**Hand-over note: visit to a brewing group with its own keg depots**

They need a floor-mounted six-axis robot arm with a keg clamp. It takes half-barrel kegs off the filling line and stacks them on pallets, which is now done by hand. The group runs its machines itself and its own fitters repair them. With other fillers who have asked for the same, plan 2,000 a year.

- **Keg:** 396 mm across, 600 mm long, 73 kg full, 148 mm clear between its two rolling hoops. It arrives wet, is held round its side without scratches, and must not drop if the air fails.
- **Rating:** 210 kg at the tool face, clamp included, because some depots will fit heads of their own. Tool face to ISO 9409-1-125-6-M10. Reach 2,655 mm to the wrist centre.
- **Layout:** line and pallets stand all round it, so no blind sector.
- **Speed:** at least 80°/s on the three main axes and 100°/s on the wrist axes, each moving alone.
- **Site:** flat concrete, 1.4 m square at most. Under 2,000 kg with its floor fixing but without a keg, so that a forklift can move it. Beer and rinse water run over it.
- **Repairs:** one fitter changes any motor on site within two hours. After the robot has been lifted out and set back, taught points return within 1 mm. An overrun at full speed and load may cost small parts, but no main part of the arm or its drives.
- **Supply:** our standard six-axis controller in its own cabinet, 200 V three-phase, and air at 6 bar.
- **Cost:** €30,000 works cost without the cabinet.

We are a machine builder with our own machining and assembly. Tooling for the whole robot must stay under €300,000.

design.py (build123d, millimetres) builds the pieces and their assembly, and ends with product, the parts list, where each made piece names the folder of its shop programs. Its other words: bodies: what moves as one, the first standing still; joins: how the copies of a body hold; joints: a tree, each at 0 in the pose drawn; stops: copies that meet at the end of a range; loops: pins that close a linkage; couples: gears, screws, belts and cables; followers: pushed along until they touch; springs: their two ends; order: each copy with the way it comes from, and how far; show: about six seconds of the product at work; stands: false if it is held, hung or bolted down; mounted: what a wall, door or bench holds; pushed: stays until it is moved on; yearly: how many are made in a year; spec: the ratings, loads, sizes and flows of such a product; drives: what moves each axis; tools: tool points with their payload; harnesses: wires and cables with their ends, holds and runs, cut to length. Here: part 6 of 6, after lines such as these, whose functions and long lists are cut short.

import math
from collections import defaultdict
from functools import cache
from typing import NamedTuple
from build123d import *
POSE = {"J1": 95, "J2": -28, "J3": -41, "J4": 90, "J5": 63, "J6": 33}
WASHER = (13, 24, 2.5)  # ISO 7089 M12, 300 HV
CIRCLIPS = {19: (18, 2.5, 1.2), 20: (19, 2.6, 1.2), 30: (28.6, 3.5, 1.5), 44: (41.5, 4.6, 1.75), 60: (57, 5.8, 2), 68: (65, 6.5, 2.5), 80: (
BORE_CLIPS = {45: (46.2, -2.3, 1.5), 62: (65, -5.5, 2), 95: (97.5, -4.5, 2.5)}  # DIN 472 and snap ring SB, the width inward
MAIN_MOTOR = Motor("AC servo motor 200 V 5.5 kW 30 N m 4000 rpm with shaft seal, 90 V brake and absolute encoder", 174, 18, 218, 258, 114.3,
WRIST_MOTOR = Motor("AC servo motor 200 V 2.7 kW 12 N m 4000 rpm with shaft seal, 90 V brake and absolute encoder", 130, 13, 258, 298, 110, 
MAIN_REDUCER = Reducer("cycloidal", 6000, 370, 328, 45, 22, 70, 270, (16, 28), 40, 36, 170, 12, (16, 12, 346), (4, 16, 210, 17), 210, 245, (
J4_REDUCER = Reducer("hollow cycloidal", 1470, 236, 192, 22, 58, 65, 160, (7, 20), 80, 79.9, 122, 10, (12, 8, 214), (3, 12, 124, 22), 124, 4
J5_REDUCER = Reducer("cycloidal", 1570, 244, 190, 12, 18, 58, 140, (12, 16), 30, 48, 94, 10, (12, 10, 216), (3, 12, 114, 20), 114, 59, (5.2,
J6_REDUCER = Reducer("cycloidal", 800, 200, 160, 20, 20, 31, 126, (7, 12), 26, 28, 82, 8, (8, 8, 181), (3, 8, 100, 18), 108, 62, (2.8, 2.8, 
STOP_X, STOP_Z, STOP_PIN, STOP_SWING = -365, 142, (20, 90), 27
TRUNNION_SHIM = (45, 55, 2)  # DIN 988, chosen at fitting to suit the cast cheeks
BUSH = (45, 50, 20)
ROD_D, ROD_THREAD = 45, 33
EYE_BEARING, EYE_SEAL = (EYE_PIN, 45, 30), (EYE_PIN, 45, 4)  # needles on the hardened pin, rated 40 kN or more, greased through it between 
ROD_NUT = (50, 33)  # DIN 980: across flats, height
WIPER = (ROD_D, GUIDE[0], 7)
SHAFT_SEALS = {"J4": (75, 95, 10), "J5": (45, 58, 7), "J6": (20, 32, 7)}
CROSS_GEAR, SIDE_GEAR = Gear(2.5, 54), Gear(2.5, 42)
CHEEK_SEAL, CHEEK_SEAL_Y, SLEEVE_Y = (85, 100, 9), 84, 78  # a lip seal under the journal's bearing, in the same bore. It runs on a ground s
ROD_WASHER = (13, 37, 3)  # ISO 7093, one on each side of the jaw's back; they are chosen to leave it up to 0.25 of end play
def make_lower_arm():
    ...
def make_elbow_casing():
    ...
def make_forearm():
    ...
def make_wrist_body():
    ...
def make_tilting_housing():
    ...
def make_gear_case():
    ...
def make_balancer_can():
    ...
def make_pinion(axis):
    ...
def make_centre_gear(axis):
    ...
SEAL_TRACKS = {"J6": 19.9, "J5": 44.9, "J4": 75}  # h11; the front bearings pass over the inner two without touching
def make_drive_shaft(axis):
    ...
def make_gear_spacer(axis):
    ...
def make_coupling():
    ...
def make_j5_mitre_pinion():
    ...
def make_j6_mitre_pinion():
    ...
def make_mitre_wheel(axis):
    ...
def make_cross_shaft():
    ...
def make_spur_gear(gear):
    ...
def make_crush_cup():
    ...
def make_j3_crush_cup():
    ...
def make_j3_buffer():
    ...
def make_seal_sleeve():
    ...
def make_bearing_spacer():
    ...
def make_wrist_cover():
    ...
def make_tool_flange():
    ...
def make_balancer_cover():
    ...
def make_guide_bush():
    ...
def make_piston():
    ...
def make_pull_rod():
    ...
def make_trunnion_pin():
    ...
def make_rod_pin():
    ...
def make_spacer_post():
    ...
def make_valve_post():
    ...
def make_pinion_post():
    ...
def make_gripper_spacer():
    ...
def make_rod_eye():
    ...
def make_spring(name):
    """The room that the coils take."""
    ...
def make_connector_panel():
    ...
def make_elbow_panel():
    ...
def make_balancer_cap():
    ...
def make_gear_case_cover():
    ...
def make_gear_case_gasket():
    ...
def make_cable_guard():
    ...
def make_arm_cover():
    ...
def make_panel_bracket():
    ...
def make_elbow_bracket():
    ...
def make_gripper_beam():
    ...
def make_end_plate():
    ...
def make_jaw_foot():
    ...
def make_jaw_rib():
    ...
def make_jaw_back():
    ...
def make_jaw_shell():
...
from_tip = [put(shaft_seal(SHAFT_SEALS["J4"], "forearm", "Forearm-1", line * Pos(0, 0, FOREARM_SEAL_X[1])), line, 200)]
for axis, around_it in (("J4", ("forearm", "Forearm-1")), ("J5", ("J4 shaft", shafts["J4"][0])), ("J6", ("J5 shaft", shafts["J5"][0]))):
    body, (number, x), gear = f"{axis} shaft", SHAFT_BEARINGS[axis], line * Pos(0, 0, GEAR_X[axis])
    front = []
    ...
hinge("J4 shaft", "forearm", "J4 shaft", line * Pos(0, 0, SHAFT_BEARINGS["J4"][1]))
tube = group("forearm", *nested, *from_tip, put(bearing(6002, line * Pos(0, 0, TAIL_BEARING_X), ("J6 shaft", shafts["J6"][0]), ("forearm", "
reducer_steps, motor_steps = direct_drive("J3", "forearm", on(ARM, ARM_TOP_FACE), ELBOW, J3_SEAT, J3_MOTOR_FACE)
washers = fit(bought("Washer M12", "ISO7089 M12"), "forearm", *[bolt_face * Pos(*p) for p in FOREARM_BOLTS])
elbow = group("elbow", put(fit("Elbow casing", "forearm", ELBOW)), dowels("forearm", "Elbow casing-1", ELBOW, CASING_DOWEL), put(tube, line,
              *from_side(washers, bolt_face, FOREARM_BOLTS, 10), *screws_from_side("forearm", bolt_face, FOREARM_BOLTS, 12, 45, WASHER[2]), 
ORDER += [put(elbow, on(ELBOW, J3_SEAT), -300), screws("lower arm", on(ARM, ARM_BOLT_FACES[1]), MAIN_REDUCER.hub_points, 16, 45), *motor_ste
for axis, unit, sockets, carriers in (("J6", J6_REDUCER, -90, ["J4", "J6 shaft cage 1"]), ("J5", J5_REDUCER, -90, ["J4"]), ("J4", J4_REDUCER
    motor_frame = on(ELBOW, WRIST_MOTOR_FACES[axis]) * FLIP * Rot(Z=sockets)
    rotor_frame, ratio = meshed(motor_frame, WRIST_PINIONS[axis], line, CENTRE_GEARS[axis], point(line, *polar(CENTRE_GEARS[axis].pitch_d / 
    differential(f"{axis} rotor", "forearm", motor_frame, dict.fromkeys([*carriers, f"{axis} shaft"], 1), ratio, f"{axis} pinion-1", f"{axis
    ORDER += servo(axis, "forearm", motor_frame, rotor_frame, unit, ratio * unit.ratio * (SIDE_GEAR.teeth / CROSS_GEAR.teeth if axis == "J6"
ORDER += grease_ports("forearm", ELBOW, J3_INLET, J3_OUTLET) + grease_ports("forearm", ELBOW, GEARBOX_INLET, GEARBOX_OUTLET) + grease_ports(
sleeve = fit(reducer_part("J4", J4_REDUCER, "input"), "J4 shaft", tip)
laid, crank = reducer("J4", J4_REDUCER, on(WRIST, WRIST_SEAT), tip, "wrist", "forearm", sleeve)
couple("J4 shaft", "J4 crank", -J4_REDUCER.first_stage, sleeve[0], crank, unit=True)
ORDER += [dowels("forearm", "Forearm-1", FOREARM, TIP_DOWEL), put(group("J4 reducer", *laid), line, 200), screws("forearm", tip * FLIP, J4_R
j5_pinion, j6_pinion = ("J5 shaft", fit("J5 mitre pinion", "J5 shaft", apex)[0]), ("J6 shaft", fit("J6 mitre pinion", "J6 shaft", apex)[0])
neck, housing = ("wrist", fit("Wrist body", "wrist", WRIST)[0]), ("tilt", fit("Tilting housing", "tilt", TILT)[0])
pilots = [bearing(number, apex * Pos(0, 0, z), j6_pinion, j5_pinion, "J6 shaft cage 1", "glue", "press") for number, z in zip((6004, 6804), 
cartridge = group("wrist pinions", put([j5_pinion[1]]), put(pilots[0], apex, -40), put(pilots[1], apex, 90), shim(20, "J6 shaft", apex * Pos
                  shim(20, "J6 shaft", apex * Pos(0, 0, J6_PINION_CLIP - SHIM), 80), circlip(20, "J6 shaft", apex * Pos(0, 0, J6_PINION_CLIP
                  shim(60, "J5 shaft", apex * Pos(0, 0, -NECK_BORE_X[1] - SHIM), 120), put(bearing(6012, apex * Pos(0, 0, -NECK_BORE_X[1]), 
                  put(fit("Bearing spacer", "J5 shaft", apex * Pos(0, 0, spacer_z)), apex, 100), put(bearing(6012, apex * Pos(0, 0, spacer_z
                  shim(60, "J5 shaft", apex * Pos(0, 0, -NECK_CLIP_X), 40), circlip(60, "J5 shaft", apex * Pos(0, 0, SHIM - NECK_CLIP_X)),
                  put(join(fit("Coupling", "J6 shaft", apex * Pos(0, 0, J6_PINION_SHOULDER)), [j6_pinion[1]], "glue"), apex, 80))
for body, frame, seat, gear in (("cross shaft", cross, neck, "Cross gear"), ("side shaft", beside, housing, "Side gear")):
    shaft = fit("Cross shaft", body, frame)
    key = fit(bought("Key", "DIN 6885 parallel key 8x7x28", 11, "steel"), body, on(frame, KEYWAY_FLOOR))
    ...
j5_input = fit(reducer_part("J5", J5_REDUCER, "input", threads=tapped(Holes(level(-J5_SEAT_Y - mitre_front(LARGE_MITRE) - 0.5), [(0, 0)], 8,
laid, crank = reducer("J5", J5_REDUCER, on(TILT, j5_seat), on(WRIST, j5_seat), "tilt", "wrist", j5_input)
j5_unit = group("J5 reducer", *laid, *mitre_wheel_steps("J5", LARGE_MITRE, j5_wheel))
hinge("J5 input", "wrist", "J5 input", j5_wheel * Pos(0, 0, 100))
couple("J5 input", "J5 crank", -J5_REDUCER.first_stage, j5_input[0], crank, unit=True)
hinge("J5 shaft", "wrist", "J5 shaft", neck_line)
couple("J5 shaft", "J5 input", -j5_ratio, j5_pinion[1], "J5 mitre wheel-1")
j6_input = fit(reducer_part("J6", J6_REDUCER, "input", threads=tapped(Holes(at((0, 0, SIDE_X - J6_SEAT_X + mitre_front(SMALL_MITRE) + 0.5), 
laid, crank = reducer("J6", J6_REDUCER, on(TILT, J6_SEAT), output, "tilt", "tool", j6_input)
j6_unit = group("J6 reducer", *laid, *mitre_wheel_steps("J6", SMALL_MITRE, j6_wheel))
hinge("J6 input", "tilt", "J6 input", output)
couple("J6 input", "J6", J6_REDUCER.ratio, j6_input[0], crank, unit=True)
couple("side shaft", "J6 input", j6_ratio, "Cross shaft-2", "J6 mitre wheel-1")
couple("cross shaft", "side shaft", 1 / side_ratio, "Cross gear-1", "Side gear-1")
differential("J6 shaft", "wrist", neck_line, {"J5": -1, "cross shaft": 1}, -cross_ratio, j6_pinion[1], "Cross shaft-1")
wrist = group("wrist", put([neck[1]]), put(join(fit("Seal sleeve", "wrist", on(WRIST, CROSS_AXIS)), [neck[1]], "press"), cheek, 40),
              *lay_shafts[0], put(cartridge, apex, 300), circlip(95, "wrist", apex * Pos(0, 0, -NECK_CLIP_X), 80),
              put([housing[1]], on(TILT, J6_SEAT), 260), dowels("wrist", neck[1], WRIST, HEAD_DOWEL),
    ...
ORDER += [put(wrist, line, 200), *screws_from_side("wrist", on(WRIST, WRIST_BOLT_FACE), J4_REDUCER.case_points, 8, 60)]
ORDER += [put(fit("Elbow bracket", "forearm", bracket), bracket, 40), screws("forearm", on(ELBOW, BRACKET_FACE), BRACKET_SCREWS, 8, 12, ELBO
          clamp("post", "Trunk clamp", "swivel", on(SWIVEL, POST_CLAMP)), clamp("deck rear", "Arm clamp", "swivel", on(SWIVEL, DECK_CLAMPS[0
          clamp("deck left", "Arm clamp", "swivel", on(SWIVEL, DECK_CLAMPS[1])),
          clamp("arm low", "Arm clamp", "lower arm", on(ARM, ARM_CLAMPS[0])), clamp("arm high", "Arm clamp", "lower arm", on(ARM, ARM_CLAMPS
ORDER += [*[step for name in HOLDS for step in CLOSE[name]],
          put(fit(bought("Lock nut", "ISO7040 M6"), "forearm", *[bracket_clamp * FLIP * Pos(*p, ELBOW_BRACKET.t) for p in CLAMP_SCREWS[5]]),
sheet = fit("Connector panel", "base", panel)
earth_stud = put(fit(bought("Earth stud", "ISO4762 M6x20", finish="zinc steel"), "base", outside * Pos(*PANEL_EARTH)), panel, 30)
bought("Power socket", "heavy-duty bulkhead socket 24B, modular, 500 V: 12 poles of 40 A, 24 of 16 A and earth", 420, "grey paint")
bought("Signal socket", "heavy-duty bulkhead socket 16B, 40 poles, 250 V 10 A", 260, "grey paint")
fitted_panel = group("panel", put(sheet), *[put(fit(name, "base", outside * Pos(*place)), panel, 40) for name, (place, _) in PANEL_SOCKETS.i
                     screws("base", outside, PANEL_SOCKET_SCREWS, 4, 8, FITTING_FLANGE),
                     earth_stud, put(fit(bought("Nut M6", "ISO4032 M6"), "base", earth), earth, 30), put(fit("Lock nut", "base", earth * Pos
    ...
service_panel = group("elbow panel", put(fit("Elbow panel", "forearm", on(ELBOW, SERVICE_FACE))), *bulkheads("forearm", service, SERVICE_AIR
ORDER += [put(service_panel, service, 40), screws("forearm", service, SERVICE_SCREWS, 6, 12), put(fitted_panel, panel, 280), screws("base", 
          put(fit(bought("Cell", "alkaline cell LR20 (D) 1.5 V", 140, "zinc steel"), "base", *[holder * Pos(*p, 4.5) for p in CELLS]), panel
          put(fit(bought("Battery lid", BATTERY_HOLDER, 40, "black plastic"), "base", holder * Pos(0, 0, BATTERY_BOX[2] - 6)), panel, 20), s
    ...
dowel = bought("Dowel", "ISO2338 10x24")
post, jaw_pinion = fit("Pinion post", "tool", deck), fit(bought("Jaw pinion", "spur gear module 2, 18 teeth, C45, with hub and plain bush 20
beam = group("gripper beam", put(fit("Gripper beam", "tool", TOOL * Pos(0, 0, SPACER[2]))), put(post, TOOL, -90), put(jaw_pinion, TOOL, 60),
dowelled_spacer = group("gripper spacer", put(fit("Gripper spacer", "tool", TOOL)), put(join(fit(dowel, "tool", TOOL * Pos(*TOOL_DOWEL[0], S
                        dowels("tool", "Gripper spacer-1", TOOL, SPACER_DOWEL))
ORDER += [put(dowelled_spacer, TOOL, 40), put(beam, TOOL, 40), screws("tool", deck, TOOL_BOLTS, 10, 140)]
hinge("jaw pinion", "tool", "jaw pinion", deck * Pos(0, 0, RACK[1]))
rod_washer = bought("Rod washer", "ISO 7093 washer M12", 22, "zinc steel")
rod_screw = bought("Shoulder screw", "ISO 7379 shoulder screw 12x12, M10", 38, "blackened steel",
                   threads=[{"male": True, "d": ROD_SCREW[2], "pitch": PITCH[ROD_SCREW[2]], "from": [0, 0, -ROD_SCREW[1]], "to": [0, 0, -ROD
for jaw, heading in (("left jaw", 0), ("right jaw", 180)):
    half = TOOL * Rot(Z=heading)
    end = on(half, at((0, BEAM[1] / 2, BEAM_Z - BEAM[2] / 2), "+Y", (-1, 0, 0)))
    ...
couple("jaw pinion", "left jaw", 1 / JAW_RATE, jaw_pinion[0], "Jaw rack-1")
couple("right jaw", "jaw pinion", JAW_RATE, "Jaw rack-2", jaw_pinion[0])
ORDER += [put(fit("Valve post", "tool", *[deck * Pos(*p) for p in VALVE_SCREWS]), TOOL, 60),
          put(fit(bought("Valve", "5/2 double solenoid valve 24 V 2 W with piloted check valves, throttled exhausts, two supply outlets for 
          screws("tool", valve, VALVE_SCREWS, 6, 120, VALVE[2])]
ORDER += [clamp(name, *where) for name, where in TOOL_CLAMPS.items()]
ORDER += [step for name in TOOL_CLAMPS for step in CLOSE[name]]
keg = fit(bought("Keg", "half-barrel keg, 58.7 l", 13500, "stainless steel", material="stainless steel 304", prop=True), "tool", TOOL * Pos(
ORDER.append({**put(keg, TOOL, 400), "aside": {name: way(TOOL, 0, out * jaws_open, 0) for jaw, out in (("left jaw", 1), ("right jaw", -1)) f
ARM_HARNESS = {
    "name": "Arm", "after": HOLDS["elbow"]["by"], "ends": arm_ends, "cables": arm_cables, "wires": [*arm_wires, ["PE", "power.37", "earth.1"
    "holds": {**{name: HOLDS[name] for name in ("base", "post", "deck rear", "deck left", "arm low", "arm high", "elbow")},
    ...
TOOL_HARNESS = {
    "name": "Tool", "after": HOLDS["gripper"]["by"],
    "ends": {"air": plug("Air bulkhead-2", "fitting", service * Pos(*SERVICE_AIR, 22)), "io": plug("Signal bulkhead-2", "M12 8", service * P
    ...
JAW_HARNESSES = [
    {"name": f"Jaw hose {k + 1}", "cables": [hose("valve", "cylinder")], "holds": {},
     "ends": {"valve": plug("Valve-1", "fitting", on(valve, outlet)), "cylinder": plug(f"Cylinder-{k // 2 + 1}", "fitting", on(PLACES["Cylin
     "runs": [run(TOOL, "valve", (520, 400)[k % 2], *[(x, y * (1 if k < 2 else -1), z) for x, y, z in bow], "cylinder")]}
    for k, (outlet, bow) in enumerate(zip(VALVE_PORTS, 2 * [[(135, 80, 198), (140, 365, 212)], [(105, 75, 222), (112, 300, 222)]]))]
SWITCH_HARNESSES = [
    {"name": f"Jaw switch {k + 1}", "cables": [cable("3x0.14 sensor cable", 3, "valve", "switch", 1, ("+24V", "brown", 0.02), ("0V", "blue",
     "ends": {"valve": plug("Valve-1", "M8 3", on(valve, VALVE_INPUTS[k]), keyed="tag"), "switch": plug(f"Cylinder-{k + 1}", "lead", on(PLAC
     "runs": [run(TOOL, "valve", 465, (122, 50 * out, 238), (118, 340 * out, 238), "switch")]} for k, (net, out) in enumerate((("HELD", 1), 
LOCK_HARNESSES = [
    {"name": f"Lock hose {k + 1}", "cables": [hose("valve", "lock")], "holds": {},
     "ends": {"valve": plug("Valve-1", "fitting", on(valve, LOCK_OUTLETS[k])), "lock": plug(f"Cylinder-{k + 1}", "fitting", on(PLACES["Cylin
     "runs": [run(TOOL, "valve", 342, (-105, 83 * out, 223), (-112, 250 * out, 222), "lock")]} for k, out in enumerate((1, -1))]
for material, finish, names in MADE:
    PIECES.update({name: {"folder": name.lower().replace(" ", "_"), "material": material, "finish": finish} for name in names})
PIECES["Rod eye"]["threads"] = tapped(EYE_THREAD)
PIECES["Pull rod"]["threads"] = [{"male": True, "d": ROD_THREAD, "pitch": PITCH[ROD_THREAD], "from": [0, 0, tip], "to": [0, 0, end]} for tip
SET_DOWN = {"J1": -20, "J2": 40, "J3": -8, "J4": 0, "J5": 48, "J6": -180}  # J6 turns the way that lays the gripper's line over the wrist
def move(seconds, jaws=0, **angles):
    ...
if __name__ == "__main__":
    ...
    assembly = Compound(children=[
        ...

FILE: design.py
        *[place * make_motor_brake(MAIN_MOTOR) for place in PLACES["Main motor brake"]],  # Main motor brake
        *[place * make_motor_encoder(MAIN_MOTOR) for place in PLACES["Main motor encoder"]],  # Main motor encoder
        *[place * make_motor_bearing(MAIN_MOTOR) for place in PLACES["Main motor bearing"]],  # Main motor bearing
        *[place * make_o_ring(110) for place in PLACES["O-ring 110"]],  # O-ring 110
        *[place * make_screw(12, 35) for place in PLACES["Screw M12x35"]],  # Screw M12x35
        *[place * make_grease_nipple() for place in PLACES["Grease nipple"]],  # Grease nipple
        *[place * make_screw(12, 16) for place in PLACES["Screw M12x16"]],  # Screw M12x16
        *[place * make_crush_cup() for place in PLACES["Crush cup"]],  # Crush cup
        *[place * make_j2_buffer() for place in PLACES["J2 buffer"]],  # J2 buffer
        *[place * make_screw(16, 20) for place in PLACES["Screw M16x20"]],  # Screw M16x20
        *[place * make_screw(6, 16) for place in PLACES["Screw M6x16"]],  # Screw M6x16
        *[place * make_reducer_case(MAIN_REDUCER) for place in PLACES["Main reducer case"]],  # Main reducer case
        *[place * make_reducer_bearing(MAIN_REDUCER) for place in PLACES["Main reducer bearing"]],  # Main reducer bearing
        *[place * make_reducer_carrier(MAIN_REDUCER) for place in PLACES["Main reducer carrier"]],  # Main reducer carrier
        *[place * make_reducer_discs(MAIN_REDUCER) for place in PLACES["Main reducer discs"]],  # Main reducer discs
        *[place * make_reducer_crank(MAIN_REDUCER) for place in PLACES["Main reducer crank"]],  # Main reducer crank
        *[place * make_o_ring(324) for place in PLACES["O-ring 324"]],  # O-ring 324
        *[place * make_main_input() for place in PLACES["Main reducer input"]],  # Main reducer input
        *[place * make_screw(12, 45) for place in PLACES["Screw M12x45"]],  # Screw M12x45
        *[place * make_screw(8, 60) for place in PLACES["Screw M8x60"]],  # Screw M8x60
        *[place * make_lower_arm() for place in PLACES["Lower arm"]],  # Lower arm
        *[place * make_screw(16, 45) for place in PLACES["Screw M16x45"]],  # Screw M16x45
        *[place * make_j3_crush_cup() for place in PLACES["J3 crush cup"]],  # J3 crush cup
        *[place * make_j3_buffer() for place in PLACES["J3 buffer"]],  # J3 buffer
        *[place * make_balancer_can() for place in PLACES["Balancer can"]],  # Balancer can
        *[place * make_balancer_cover() for place in PLACES["Balancer cover"]],  # Balancer cover
        *[place * make_pull_rod() for place in PLACES["Pull rod"]],  # Pull rod
        *[place * make_piston() for place in PLACES["Piston"]],  # Piston
        *[place * make_nut(ROD_THREAD, *ROD_NUT) for place in PLACES["Rod nut"]],  # Rod nut
        *[place * make_guide_bush() for place in PLACES["Guide bush"]],  # Guide bush
        *[place * make_ring(*WIPER) for place in PLACES["Wiper"]],  # Wiper
        *[place * make_eye_bearing() for place in PLACES["Eye bearing"]],  # Eye bearing
        *[place * make_circlip(*BORE_CLIPS[45]) for place in PLACES["Bore clip 45"]],  # Bore clip 45
        *[place * make_ring(*EYE_SEAL) for place in PLACES["Eye seal"]],  # Eye seal
        *[place * make_spring("Outer spring") for place in PLACES["Outer spring"]],  # Outer spring
        *[place * make_spring("Second spring") for place in PLACES["Second spring"]],  # Second spring
        *[place * make_spring("Third spring") for place in PLACES["Third spring"]],  # Third spring
        *[place * make_spring("Inner spring") for place in PLACES["Inner spring"]],  # Inner spring
        *[place * make_screw(10, 35) for place in PLACES["Screw M10x35"]],  # Screw M10x35
        *[place * make_rod_eye() for place in PLACES["Rod eye"]],  # Rod eye
        *[place * make_ring(*BUSH) for place in PLACES["Trunnion bush"]],  # Trunnion bush
        *[place * make_balancer_cap() for place in PLACES["Balancer cap"]],  # Balancer cap
        *[place * make_ring(*TRUNNION_SHIM) for place in PLACES["Trunnion shim"]],  # Trunnion shim
        *[place * make_trunnion_pin() for place in PLACES["Trunnion pin"]],  # Trunnion pin
        *[place * make_screw(8, 20) for place in PLACES["Screw M8x20"]],  # Screw M8x20
        *[place * make_rod_pin() for place in PLACES["Rod pin"]],  # Rod pin
        *[place * make_drive_shaft("J4") for place in PLACES["J4 drive shaft"]],  # J4 drive shaft
        *[place * make_drive_shaft("J5") for place in PLACES["J5 drive shaft"]],  # J5 drive shaft
        *[place * make_drive_shaft("J6") for place in PLACES["J6 drive shaft"]],  # J6 drive shaft
        *[place * make_forearm() for place in PLACES["Forearm"]],  # Forearm
        *[place * make_o_ring(196) for place in PLACES["O-ring 196"]],  # O-ring 196
        *[place * make_ring(*SHAFT_SEALS["J4"]) for place in PLACES["Oil seal 75"]],  # Oil seal 75
        *[place * make_bearing_ring(6914, False) for place in PLACES["Bearing 6914 inner"]],  # Bearing 6914 inner
        *[place * make_bearing_balls(6914) for place in PLACES["Bearing 6914 balls"]],  # Bearing 6914 balls
        *[place * make_bearing_ring(6914, True) for place in PLACES["Bearing 6914 outer"]],  # Bearing 6914 outer
        *[place * make_gear_spacer("J4") for place in PLACES["J4 gear spacer"]],  # J4 gear spacer
        *[place * make_centre_gear("J4") for place in PLACES["J4 centre gear"]],  # J4 centre gear
        *[place * make_circlip(*CIRCLIPS[68]) for place in PLACES["Circlip 68"]],  # Circlip 68
        *[place * make_bearing_ring(6809, False) for place in PLACES["Bearing 6809 inner"]],  # Bearing 6809 inner
        *[place * make_bearing_balls(6809) for place in PLACES["Bearing 6809 balls"]],  # Bearing 6809 balls
        *[place * make_bearing_ring(6809, True) for place in PLACES["Bearing 6809 outer"]],  # Bearing 6809 outer
        *[place * make_ring(SEAL_TRACKS["J5"], *SHAFT_SEALS["J5"][1:]) for place in PLACES["Oil seal 45"]],  # Oil seal 45
        *[place * make_gear_spacer("J5") for place in PLACES["J5 gear spacer"]],  # J5 gear spacer
        *[place * make_centre_gear("J5") for place in PLACES["J5 centre gear"]],  # J5 centre gear
        *[place * make_circlip(*CIRCLIPS[44]) for place in PLACES["Circlip 44"]],  # Circlip 44
        *[place * make_bearing_ring(6804, False) for place in PLACES["Bearing 6804 inner"]],  # Bearing 6804 inner
        *[place * make_bearing_balls(6804) for place in PLACES["Bearing 6804 balls"]],  # Bearing 6804 balls
        *[place * make_bearing_ring(6804, True) for place in PLACES["Bearing 6804 outer"]],  # Bearing 6804 outer
        *[place * make_ring(SEAL_TRACKS["J6"], *SHAFT_SEALS["J6"][1:]) for place in PLACES["Oil seal 20"]],  # Oil seal 20
        *[place * make_gear_spacer("J6") for place in PLACES["J6 gear spacer"]],  # J6 gear spacer
        *[place * make_centre_gear("J6") for place in PLACES["J6 centre gear"]],  # J6 centre gear
        *[place * make_circlip(*CIRCLIPS[19]) for place in PLACES["Circlip 19"]],  # Circlip 19
        *[place * make_bearing_ring(6002, False) for place in PLACES["Bearing 6002 inner"]],  # Bearing 6002 inner
        *[place * make_bearing_balls(6002) for place in PLACES["Bearing 6002 balls"]],  # Bearing 6002 balls
        *[place * make_bearing_ring(6002, True) for place in PLACES["Bearing 6002 outer"]],  # Bearing 6002 outer
        *[place * make_ring(*WASHER) for place in PLACES["Washer M12"]],  # Washer M12
        *[place * make_elbow_casing() for place in PLACES["Elbow casing"]],  # Elbow casing
        *[place * make_pinion("J6") for place in PLACES["J6 pinion"]],  # J6 pinion
        *[place * make_motor_housing(WRIST_MOTOR) for place in PLACES["Wrist motor housing"]],  # Wrist motor housing
        *[place * make_motor_stator(WRIST_MOTOR) for place in PLACES["Wrist motor stator"]],  # Wrist motor stator
        *[place * make_motor_rotor(WRIST_MOTOR) for place in PLACES["Wrist motor rotor"]],  # Wrist motor rotor
        *[place * make_motor_cap(WRIST_MOTOR) for place in PLACES["Wrist motor cap"]],  # Wrist motor cap
        *[place * make_motor_brake(WRIST_MOTOR) for place in PLACES["Wrist motor brake"]],  # Wrist motor brake
        *[place * make_motor_encoder(WRIST_MOTOR) for place in PLACES["Wrist motor encoder"]],  # Wrist motor encoder
        *[place * make_motor_bearing(WRIST_MOTOR) for place in PLACES["Wrist motor bearing"]],  # Wrist motor bearing
        *[place * make_o_ring(106) for place in PLACES["O-ring 106"]],  # O-ring 106
        *[place * make_screw(8, 25) for place in PLACES["Screw M8x25"]],  # Screw M8x25
        *[place * make_pinion("J5") for place in PLACES["J5 pinion"]],  # J5 pinion
        *[place * make_screw(8, 35) for place in PLACES["Screw M8x35"]],  # Screw M8x35
        *[place * make_pinion("J4") for place in PLACES["J4 pinion"]],  # J4 pinion
        *[place * make_j4_input() for place in PLACES["J4 reducer input"]],  # J4 reducer input
        *[place * make_reducer_case(J4_REDUCER) for place in PLACES["J4 reducer case"]],  # J4 reducer case
        *[place * make_reducer_bearing(J4_REDUCER) for place in PLACES["J4 reducer bearing"]],  # J4 reducer bearing
        *[place * make_reducer_carrier(J4_REDUCER) for place in PLACES["J4 reducer carrier"]],  # J4 reducer carrier
        *[place * make_reducer_discs(J4_REDUCER) for place in PLACES["J4 reducer discs"]],  # J4 reducer discs
        *[place * make_reducer_crank(J4_REDUCER) for place in PLACES["J4 reducer crank"]],  # J4 reducer crank
        *[place * make_o_ring(188) for place in PLACES["O-ring 188"]],  # O-ring 188
        *[place * make_o_ring(144) for place in PLACES["O-ring 144"]],  # O-ring 144
        *[place * make_screw(12, 110) for place in PLACES["Screw M12x110"]],  # Screw M12x110
        *[place * make_j5_mitre_pinion() for place in PLACES["J5 mitre pinion"]],  # J5 mitre pinion
        *[place * make_j6_mitre_pinion() for place in PLACES["J6 mitre pinion"]],  # J6 mitre pinion
        *[place * make_bearing_ring(6004, False) for place in PLACES["Bearing 6004 inner"]],  # Bearing 6004 inner
        *[place * make_bearing_balls(6004) for place in PLACES["Bearing 6004 balls"]],  # Bearing 6004 balls
        *[place * make_bearing_ring(6004, True) for place in PLACES["Bearing 6004 outer"]],  # Bearing 6004 outer
        *[place * make_wrist_body() for place in PLACES["Wrist body"]],  # Wrist body
        *[place * make_seal_sleeve() for place in PLACES["Seal sleeve"]],  # Seal sleeve
        *[place * make_tilting_housing() for place in PLACES["Tilting housing"]],  # Tilting housing
        *[place * make_shim(20) for place in PLACES["Shim 20"]],  # Shim 20
        *[place * make_circlip(*CIRCLIPS[20]) for place in PLACES["Circlip 20"]],  # Circlip 20
        *[place * make_shim(60) for place in PLACES["Shim 60"]],  # Shim 60
        *[place * make_bearing_spacer() for place in PLACES["Bearing spacer"]],  # Bearing spacer
        *[place * make_circlip(*CIRCLIPS[60]) for place in PLACES["Circlip 60"]],  # Circlip 60
        *[place * make_coupling() for place in PLACES["Coupling"]],  # Coupling
        *[place * make_cross_shaft() for place in PLACES["Cross shaft"]],  # Cross shaft
        *[place * make_key() for place in PLACES["Key"]],  # Key
        *[place * make_shim(30) for place in PLACES["Shim 30"]],  # Shim 30
        *[place * make_bearing_ring(6206, False) for place in PLACES["Bearing 6206 inner"]],  # Bearing 6206 inner
        *[place * make_bearing_balls(6206) for place in PLACES["Bearing 6206 balls"]],  # Bearing 6206 balls
        *[place * make_bearing_ring(6206, True) for place in PLACES["Bearing 6206 outer"]],  # Bearing 6206 outer
        *[place * make_circlip(*BORE_CLIPS[62]) for place in PLACES["Bore clip 62"]],  # Bore clip 62
        *[place * make_spur_gear(CROSS_GEAR) for place in PLACES["Cross gear"]],  # Cross gear
        *[place * make_circlip(*CIRCLIPS[30]) for place in PLACES["Circlip 30"]],  # Circlip 30
        *[place * make_spur_gear(SIDE_GEAR) for place in PLACES["Side gear"]],  # Side gear
        *[place * make_j5_input() for place in PLACES["J5 reducer input"]],  # J5 reducer input
        *[place * make_reducer_case(J5_REDUCER) for place in PLACES["J5 reducer case"]],  # J5 reducer case
        *[place * make_reducer_bearing(J5_REDUCER) for place in PLACES["J5 reducer bearing"]],  # J5 reducer bearing
        *[place * make_reducer_carrier(J5_REDUCER) for place in PLACES["J5 reducer carrier"]],  # J5 reducer carrier
        *[place * make_reducer_discs(J5_REDUCER) for place in PLACES["J5 reducer discs"]],  # J5 reducer discs
        *[place * make_reducer_crank(J5_REDUCER) for place in PLACES["J5 reducer crank"]],  # J5 reducer crank
        *[place * make_o_ring(186) for place in PLACES["O-ring 186"]],  # O-ring 186
        *[place * make_o_ring(130) for place in PLACES["O-ring 130"]],  # O-ring 130
        *[place * make_mitre_wheel("J5") for place in PLACES["J5 mitre wheel"]],  # J5 mitre wheel
        *[place * make_ring(9, 28, 3) for place in PLACES["Washer M8"]],  # Washer M8
        *[place * make_j6_input() for place in PLACES["J6 reducer input"]],  # J6 reducer input
        *[place * make_reducer_case(J6_REDUCER) for place in PLACES["J6 reducer case"]],  # J6 reducer case
        *[place * make_reducer_bearing(J6_REDUCER) for place in PLACES["J6 reducer bearing"]],  # J6 reducer bearing
        *[place * make_reducer_carrier(J6_REDUCER) for place in PLACES["J6 reducer carrier"]],  # J6 reducer carrier
        *[place * make_reducer_discs(J6_REDUCER) for place in PLACES["J6 reducer discs"]],  # J6 reducer discs
        *[place * make_reducer_crank(J6_REDUCER) for place in PLACES["J6 reducer crank"]],  # J6 reducer crank
        *[place * make_o_ring(156) for place in PLACES["O-ring 156"]],  # O-ring 156
        *[place * make_o_ring(36) for place in PLACES["O-ring 36"]],  # O-ring 36
        *[place * make_mitre_wheel("J6") for place in PLACES["J6 mitre wheel"]],  # J6 mitre wheel
        *[place * make_circlip(*BORE_CLIPS[95]) for place in PLACES["Bore clip 95"]],  # Bore clip 95
        *[place * make_screw(12, 90) for place in PLACES["Screw M12x90"]],  # Screw M12x90
        *[place * make_wrist_cover() for place in PLACES["Wrist cover"]],  # Wrist cover
        *[place * make_screw(6, 40) for place in PLACES["Screw M6x40"]],  # Screw M6x40
        *[place * make_screw(10, 10) for place in PLACES["Screw M10x10"]],  # Screw M10x10
        *[place * make_gear_case() for place in PLACES["Gear case"]],  # Gear case

        *[place * make_ring(*CHEEK_SEAL) for place in PLACES["Oil seal 85"]],  # Oil seal 85
        *[place * make_bearing_ring(6816, False) for place in PLACES["Bearing 6816 inner"]],  # Bearing 6816 inner
        *[place * make_bearing_balls(6816) for place in PLACES["Bearing 6816 balls"]],  # Bearing 6816 balls
        *[place * make_bearing_ring(6816, True) for place in PLACES["Bearing 6816 outer"]],  # Bearing 6816 outer
        *[place * make_circlip(*CIRCLIPS[80]) for place in PLACES["Circlip 80"]],  # Circlip 80
        *[place * make_gear_case_gasket() for place in PLACES["Gear case gasket"]],  # Gear case gasket
        *[place * make_gear_case_cover() for place in PLACES["Gear case cover"]],  # Gear case cover
        *[place * make_screw(5, 14) for place in PLACES["Screw M5x14"]],  # Screw M5x14
        *[place * make_tool_flange() for place in PLACES["Tool flange"]],  # Tool flange
        *[place * make_screw(8, 8) for place in PLACES["Screw M8x8"]],  # Screw M8x8
        *[place * make_screw(6, 8) for place in PLACES["Screw M6x8"]],  # Screw M6x8
        *[place * make_elbow_bracket() for place in PLACES["Elbow bracket"]],  # Elbow bracket
        *[place * make_screw(8, 12) for place in PLACES["Screw M8x12"]],  # Screw M8x12
        *[place * make_clamp("Trunk clamp") for place in PLACES["Trunk clamp"]],  # Trunk clamp
        *[place * make_screw(6, 70) for place in PLACES["Screw M6x70"]],  # Screw M6x70
        *[place * make_clamp("Arm clamp") for place in PLACES["Arm clamp"]],  # Arm clamp
        *[place * make_lock_nut() for place in PLACES["Lock nut"]],  # Lock nut
        *[place * make_connector_panel() for place in PLACES["Connector panel"]],  # Connector panel
        *[place * make_screw(6, 20) for place in PLACES["Earth stud"]],  # Earth stud
        *[place * make_panel_socket("Power socket") for place in PLACES["Power socket"]],  # Power socket
        *[place * make_panel_socket("Signal socket") for place in PLACES["Signal socket"]],  # Signal socket
        *[place * make_screw(4, 8) for place in PLACES["Screw M4x8"]],  # Screw M4x8
        *[place * make_nut(6, 10, 5.2) for place in PLACES["Nut M6"]],  # Nut M6
        *[place * make_bulkhead(8) for place in PLACES["Air bulkhead"]],  # Air bulkhead
        *[place * make_bulkhead(11) for place in PLACES["Signal bulkhead"]],  # Signal bulkhead
        *[place * make_nut(16, 24, 8) for place in PLACES["Bulkhead nut"]],  # Bulkhead nut
        *[place * make_battery_box() for place in PLACES["Battery box"]],  # Battery box
        *[place * make_panel_bracket() for place in PLACES["Panel bracket"]],  # Panel bracket
        *[place * make_screw(6, 12) for place in PLACES["Screw M6x12"]],  # Screw M6x12
        *[place * make_screw(6, 65) for place in PLACES["Screw M6x65"]],  # Screw M6x65
        *[place * make_elbow_panel() for place in PLACES["Elbow panel"]],  # Elbow panel
        *[place * make_cell() for place in PLACES["Cell"]],  # Cell
        *[place * make_battery_lid() for place in PLACES["Battery lid"]],  # Battery lid
        *[place * make_screw(4, 12) for place in PLACES["Screw M4x12"]],  # Screw M4x12
        *[place * make_spacer_post() for place in PLACES["Spacer post"]],  # Spacer post
        *[place * make_cable_guard() for place in PLACES["Cable guard"]],  # Cable guard
        *[place * make_screw(8, 90) for place in PLACES["Screw M8x90"]],  # Screw M8x90
        *[place * make_arm_cover() for place in PLACES["Arm cover"]],  # Arm cover
        *[place * make_pinion_post() for place in PLACES["Pinion post"]],  # Pinion post
        *[place * make_jaw_pinion() for place in PLACES["Jaw pinion"]],  # Jaw pinion
        *[place * make_gripper_beam() for place in PLACES["Gripper beam"]],  # Gripper beam
        *[place * make_dowel(10, 24) for place in PLACES["Dowel"]],  # Dowel
        *[place * make_gripper_spacer() for place in PLACES["Gripper spacer"]],  # Gripper spacer
        *[place * make_screw(10, 140) for place in PLACES["Screw M10x140"]],  # Screw M10x140
        *[place * make_rail() for place in PLACES["Rail"]],  # Rail
        *[place * make_screw(6, 25) for place in PLACES["Screw M6x25"]],  # Screw M6x25
        *[place * make_carriage() for place in PLACES["Carriage"]],  # Carriage
        *[place * make_jaw_foot() for place in PLACES["Jaw foot"]],  # Jaw foot
        *[place * make_jaw_shell() for place in PLACES["Jaw shell"]],  # Jaw shell
        *[place * make_jaw_back() for place in PLACES["Jaw back"]],  # Jaw back
        *[place * make_jaw_rib() for place in PLACES["Jaw rib"]],  # Jaw rib
        *[place * make_jaw_rack() for place in PLACES["Jaw rack"]],  # Jaw rack
        *[place * make_jaw_pad() for place in PLACES["Jaw pad"]],  # Jaw pad
        *[place * make_cylinder() for place in PLACES["Cylinder"]],  # Cylinder
        *[place * make_cylinder_rod() for place in PLACES["Cylinder rod"]],  # Cylinder rod
        *[place * make_end_plate() for place in PLACES["End plate"]],  # End plate
        *[place * make_ring(*ROD_WASHER) for place in PLACES["Rod washer"]],  # Rod washer
        *[place * make_shoulder_screw() for place in PLACES["Shoulder screw"]],  # Shoulder screw
        *[place * make_valve_post() for place in PLACES["Valve post"]],  # Valve post
        *[place * make_valve() for place in PLACES["Valve"]],  # Valve
        *[place * make_screw(6, 120) for place in PLACES["Screw M6x120"]],  # Screw M6x120
        *[place * make_clamp("Conduit clamp") for place in PLACES["Conduit clamp"]],  # Conduit clamp
        *[place * make_screw(6, 50) for place in PLACES["Screw M6x50"]],  # Screw M6x50
        *[place * make_clamp("Wrist clamp") for place in PLACES["Wrist clamp"]],  # Wrist clamp
        *[place * make_screw(6, 45) for place in PLACES["Screw M6x45"]],  # Screw M6x45
        *[place * make_keg() for place in PLACES["Keg"]],  # Keg
    ])

product = {
    "name": "Six-axis keg-handling robot, 210 kg",
    "yearly": 2000,
    "pieces": PIECES,
    "bodies": dict(BODIES),
    "joins": JOINS,
    "joints": JOINTS,
    "couples": COUPLES,
    "drives": DRIVES,
    "followers": [{"joint": "J1 stop", "between": [stop[0], "Swivel body-1"], "pushed": True}],
    "stops": [{"joint": "J1 stop", "at": end, "between": [stop[0], "Base-1"]} for end in (-2 * STOP_SWING, 0)],
    "loops": [{"between": ["rod", "lower arm"], "at": point(eye), "axis": way(eye)}],
    "springs": [{"copy": f"{name}-1", "from": ["can", point(seat, 0, 0, SPRING_LENGTHS[name])], "to": ["rod", point(seat)]} for name, seat in spring_seats.items()],
    "tools": [{"on": "Tool flange-1", "at": point(TOOL), "payload_kg": 210}],
    "harnesses": [ARM_HARNESS, TOOL_HARNESS, *JAW_HARNESSES, *SWITCH_HARNESSES, *LOCK_HARNESSES],
    "order": ORDER,
    "show": [move(1.6, J1=60, J2=0, J3=-20, J4=0, J5=20, J6=-180), move(1.4, **SET_DOWN), move(0.4, 30, **SET_DOWN), move(0.4, **SET_DOWN), move(1.2, J1=-20, J2=5, J3=0, J4=0, J5=5, J6=-180),
             move(1.2, J1=40, J2=-10, J3=-15, J4=45, J5=30, J6=0), move(1.2, **POSE)],
    "stands": False,
    "mounted": floor_plate + anchors,
    "spec": {"grams": 1676000, "mates": [["Tool flange-1", "PCD 125"]]},
}
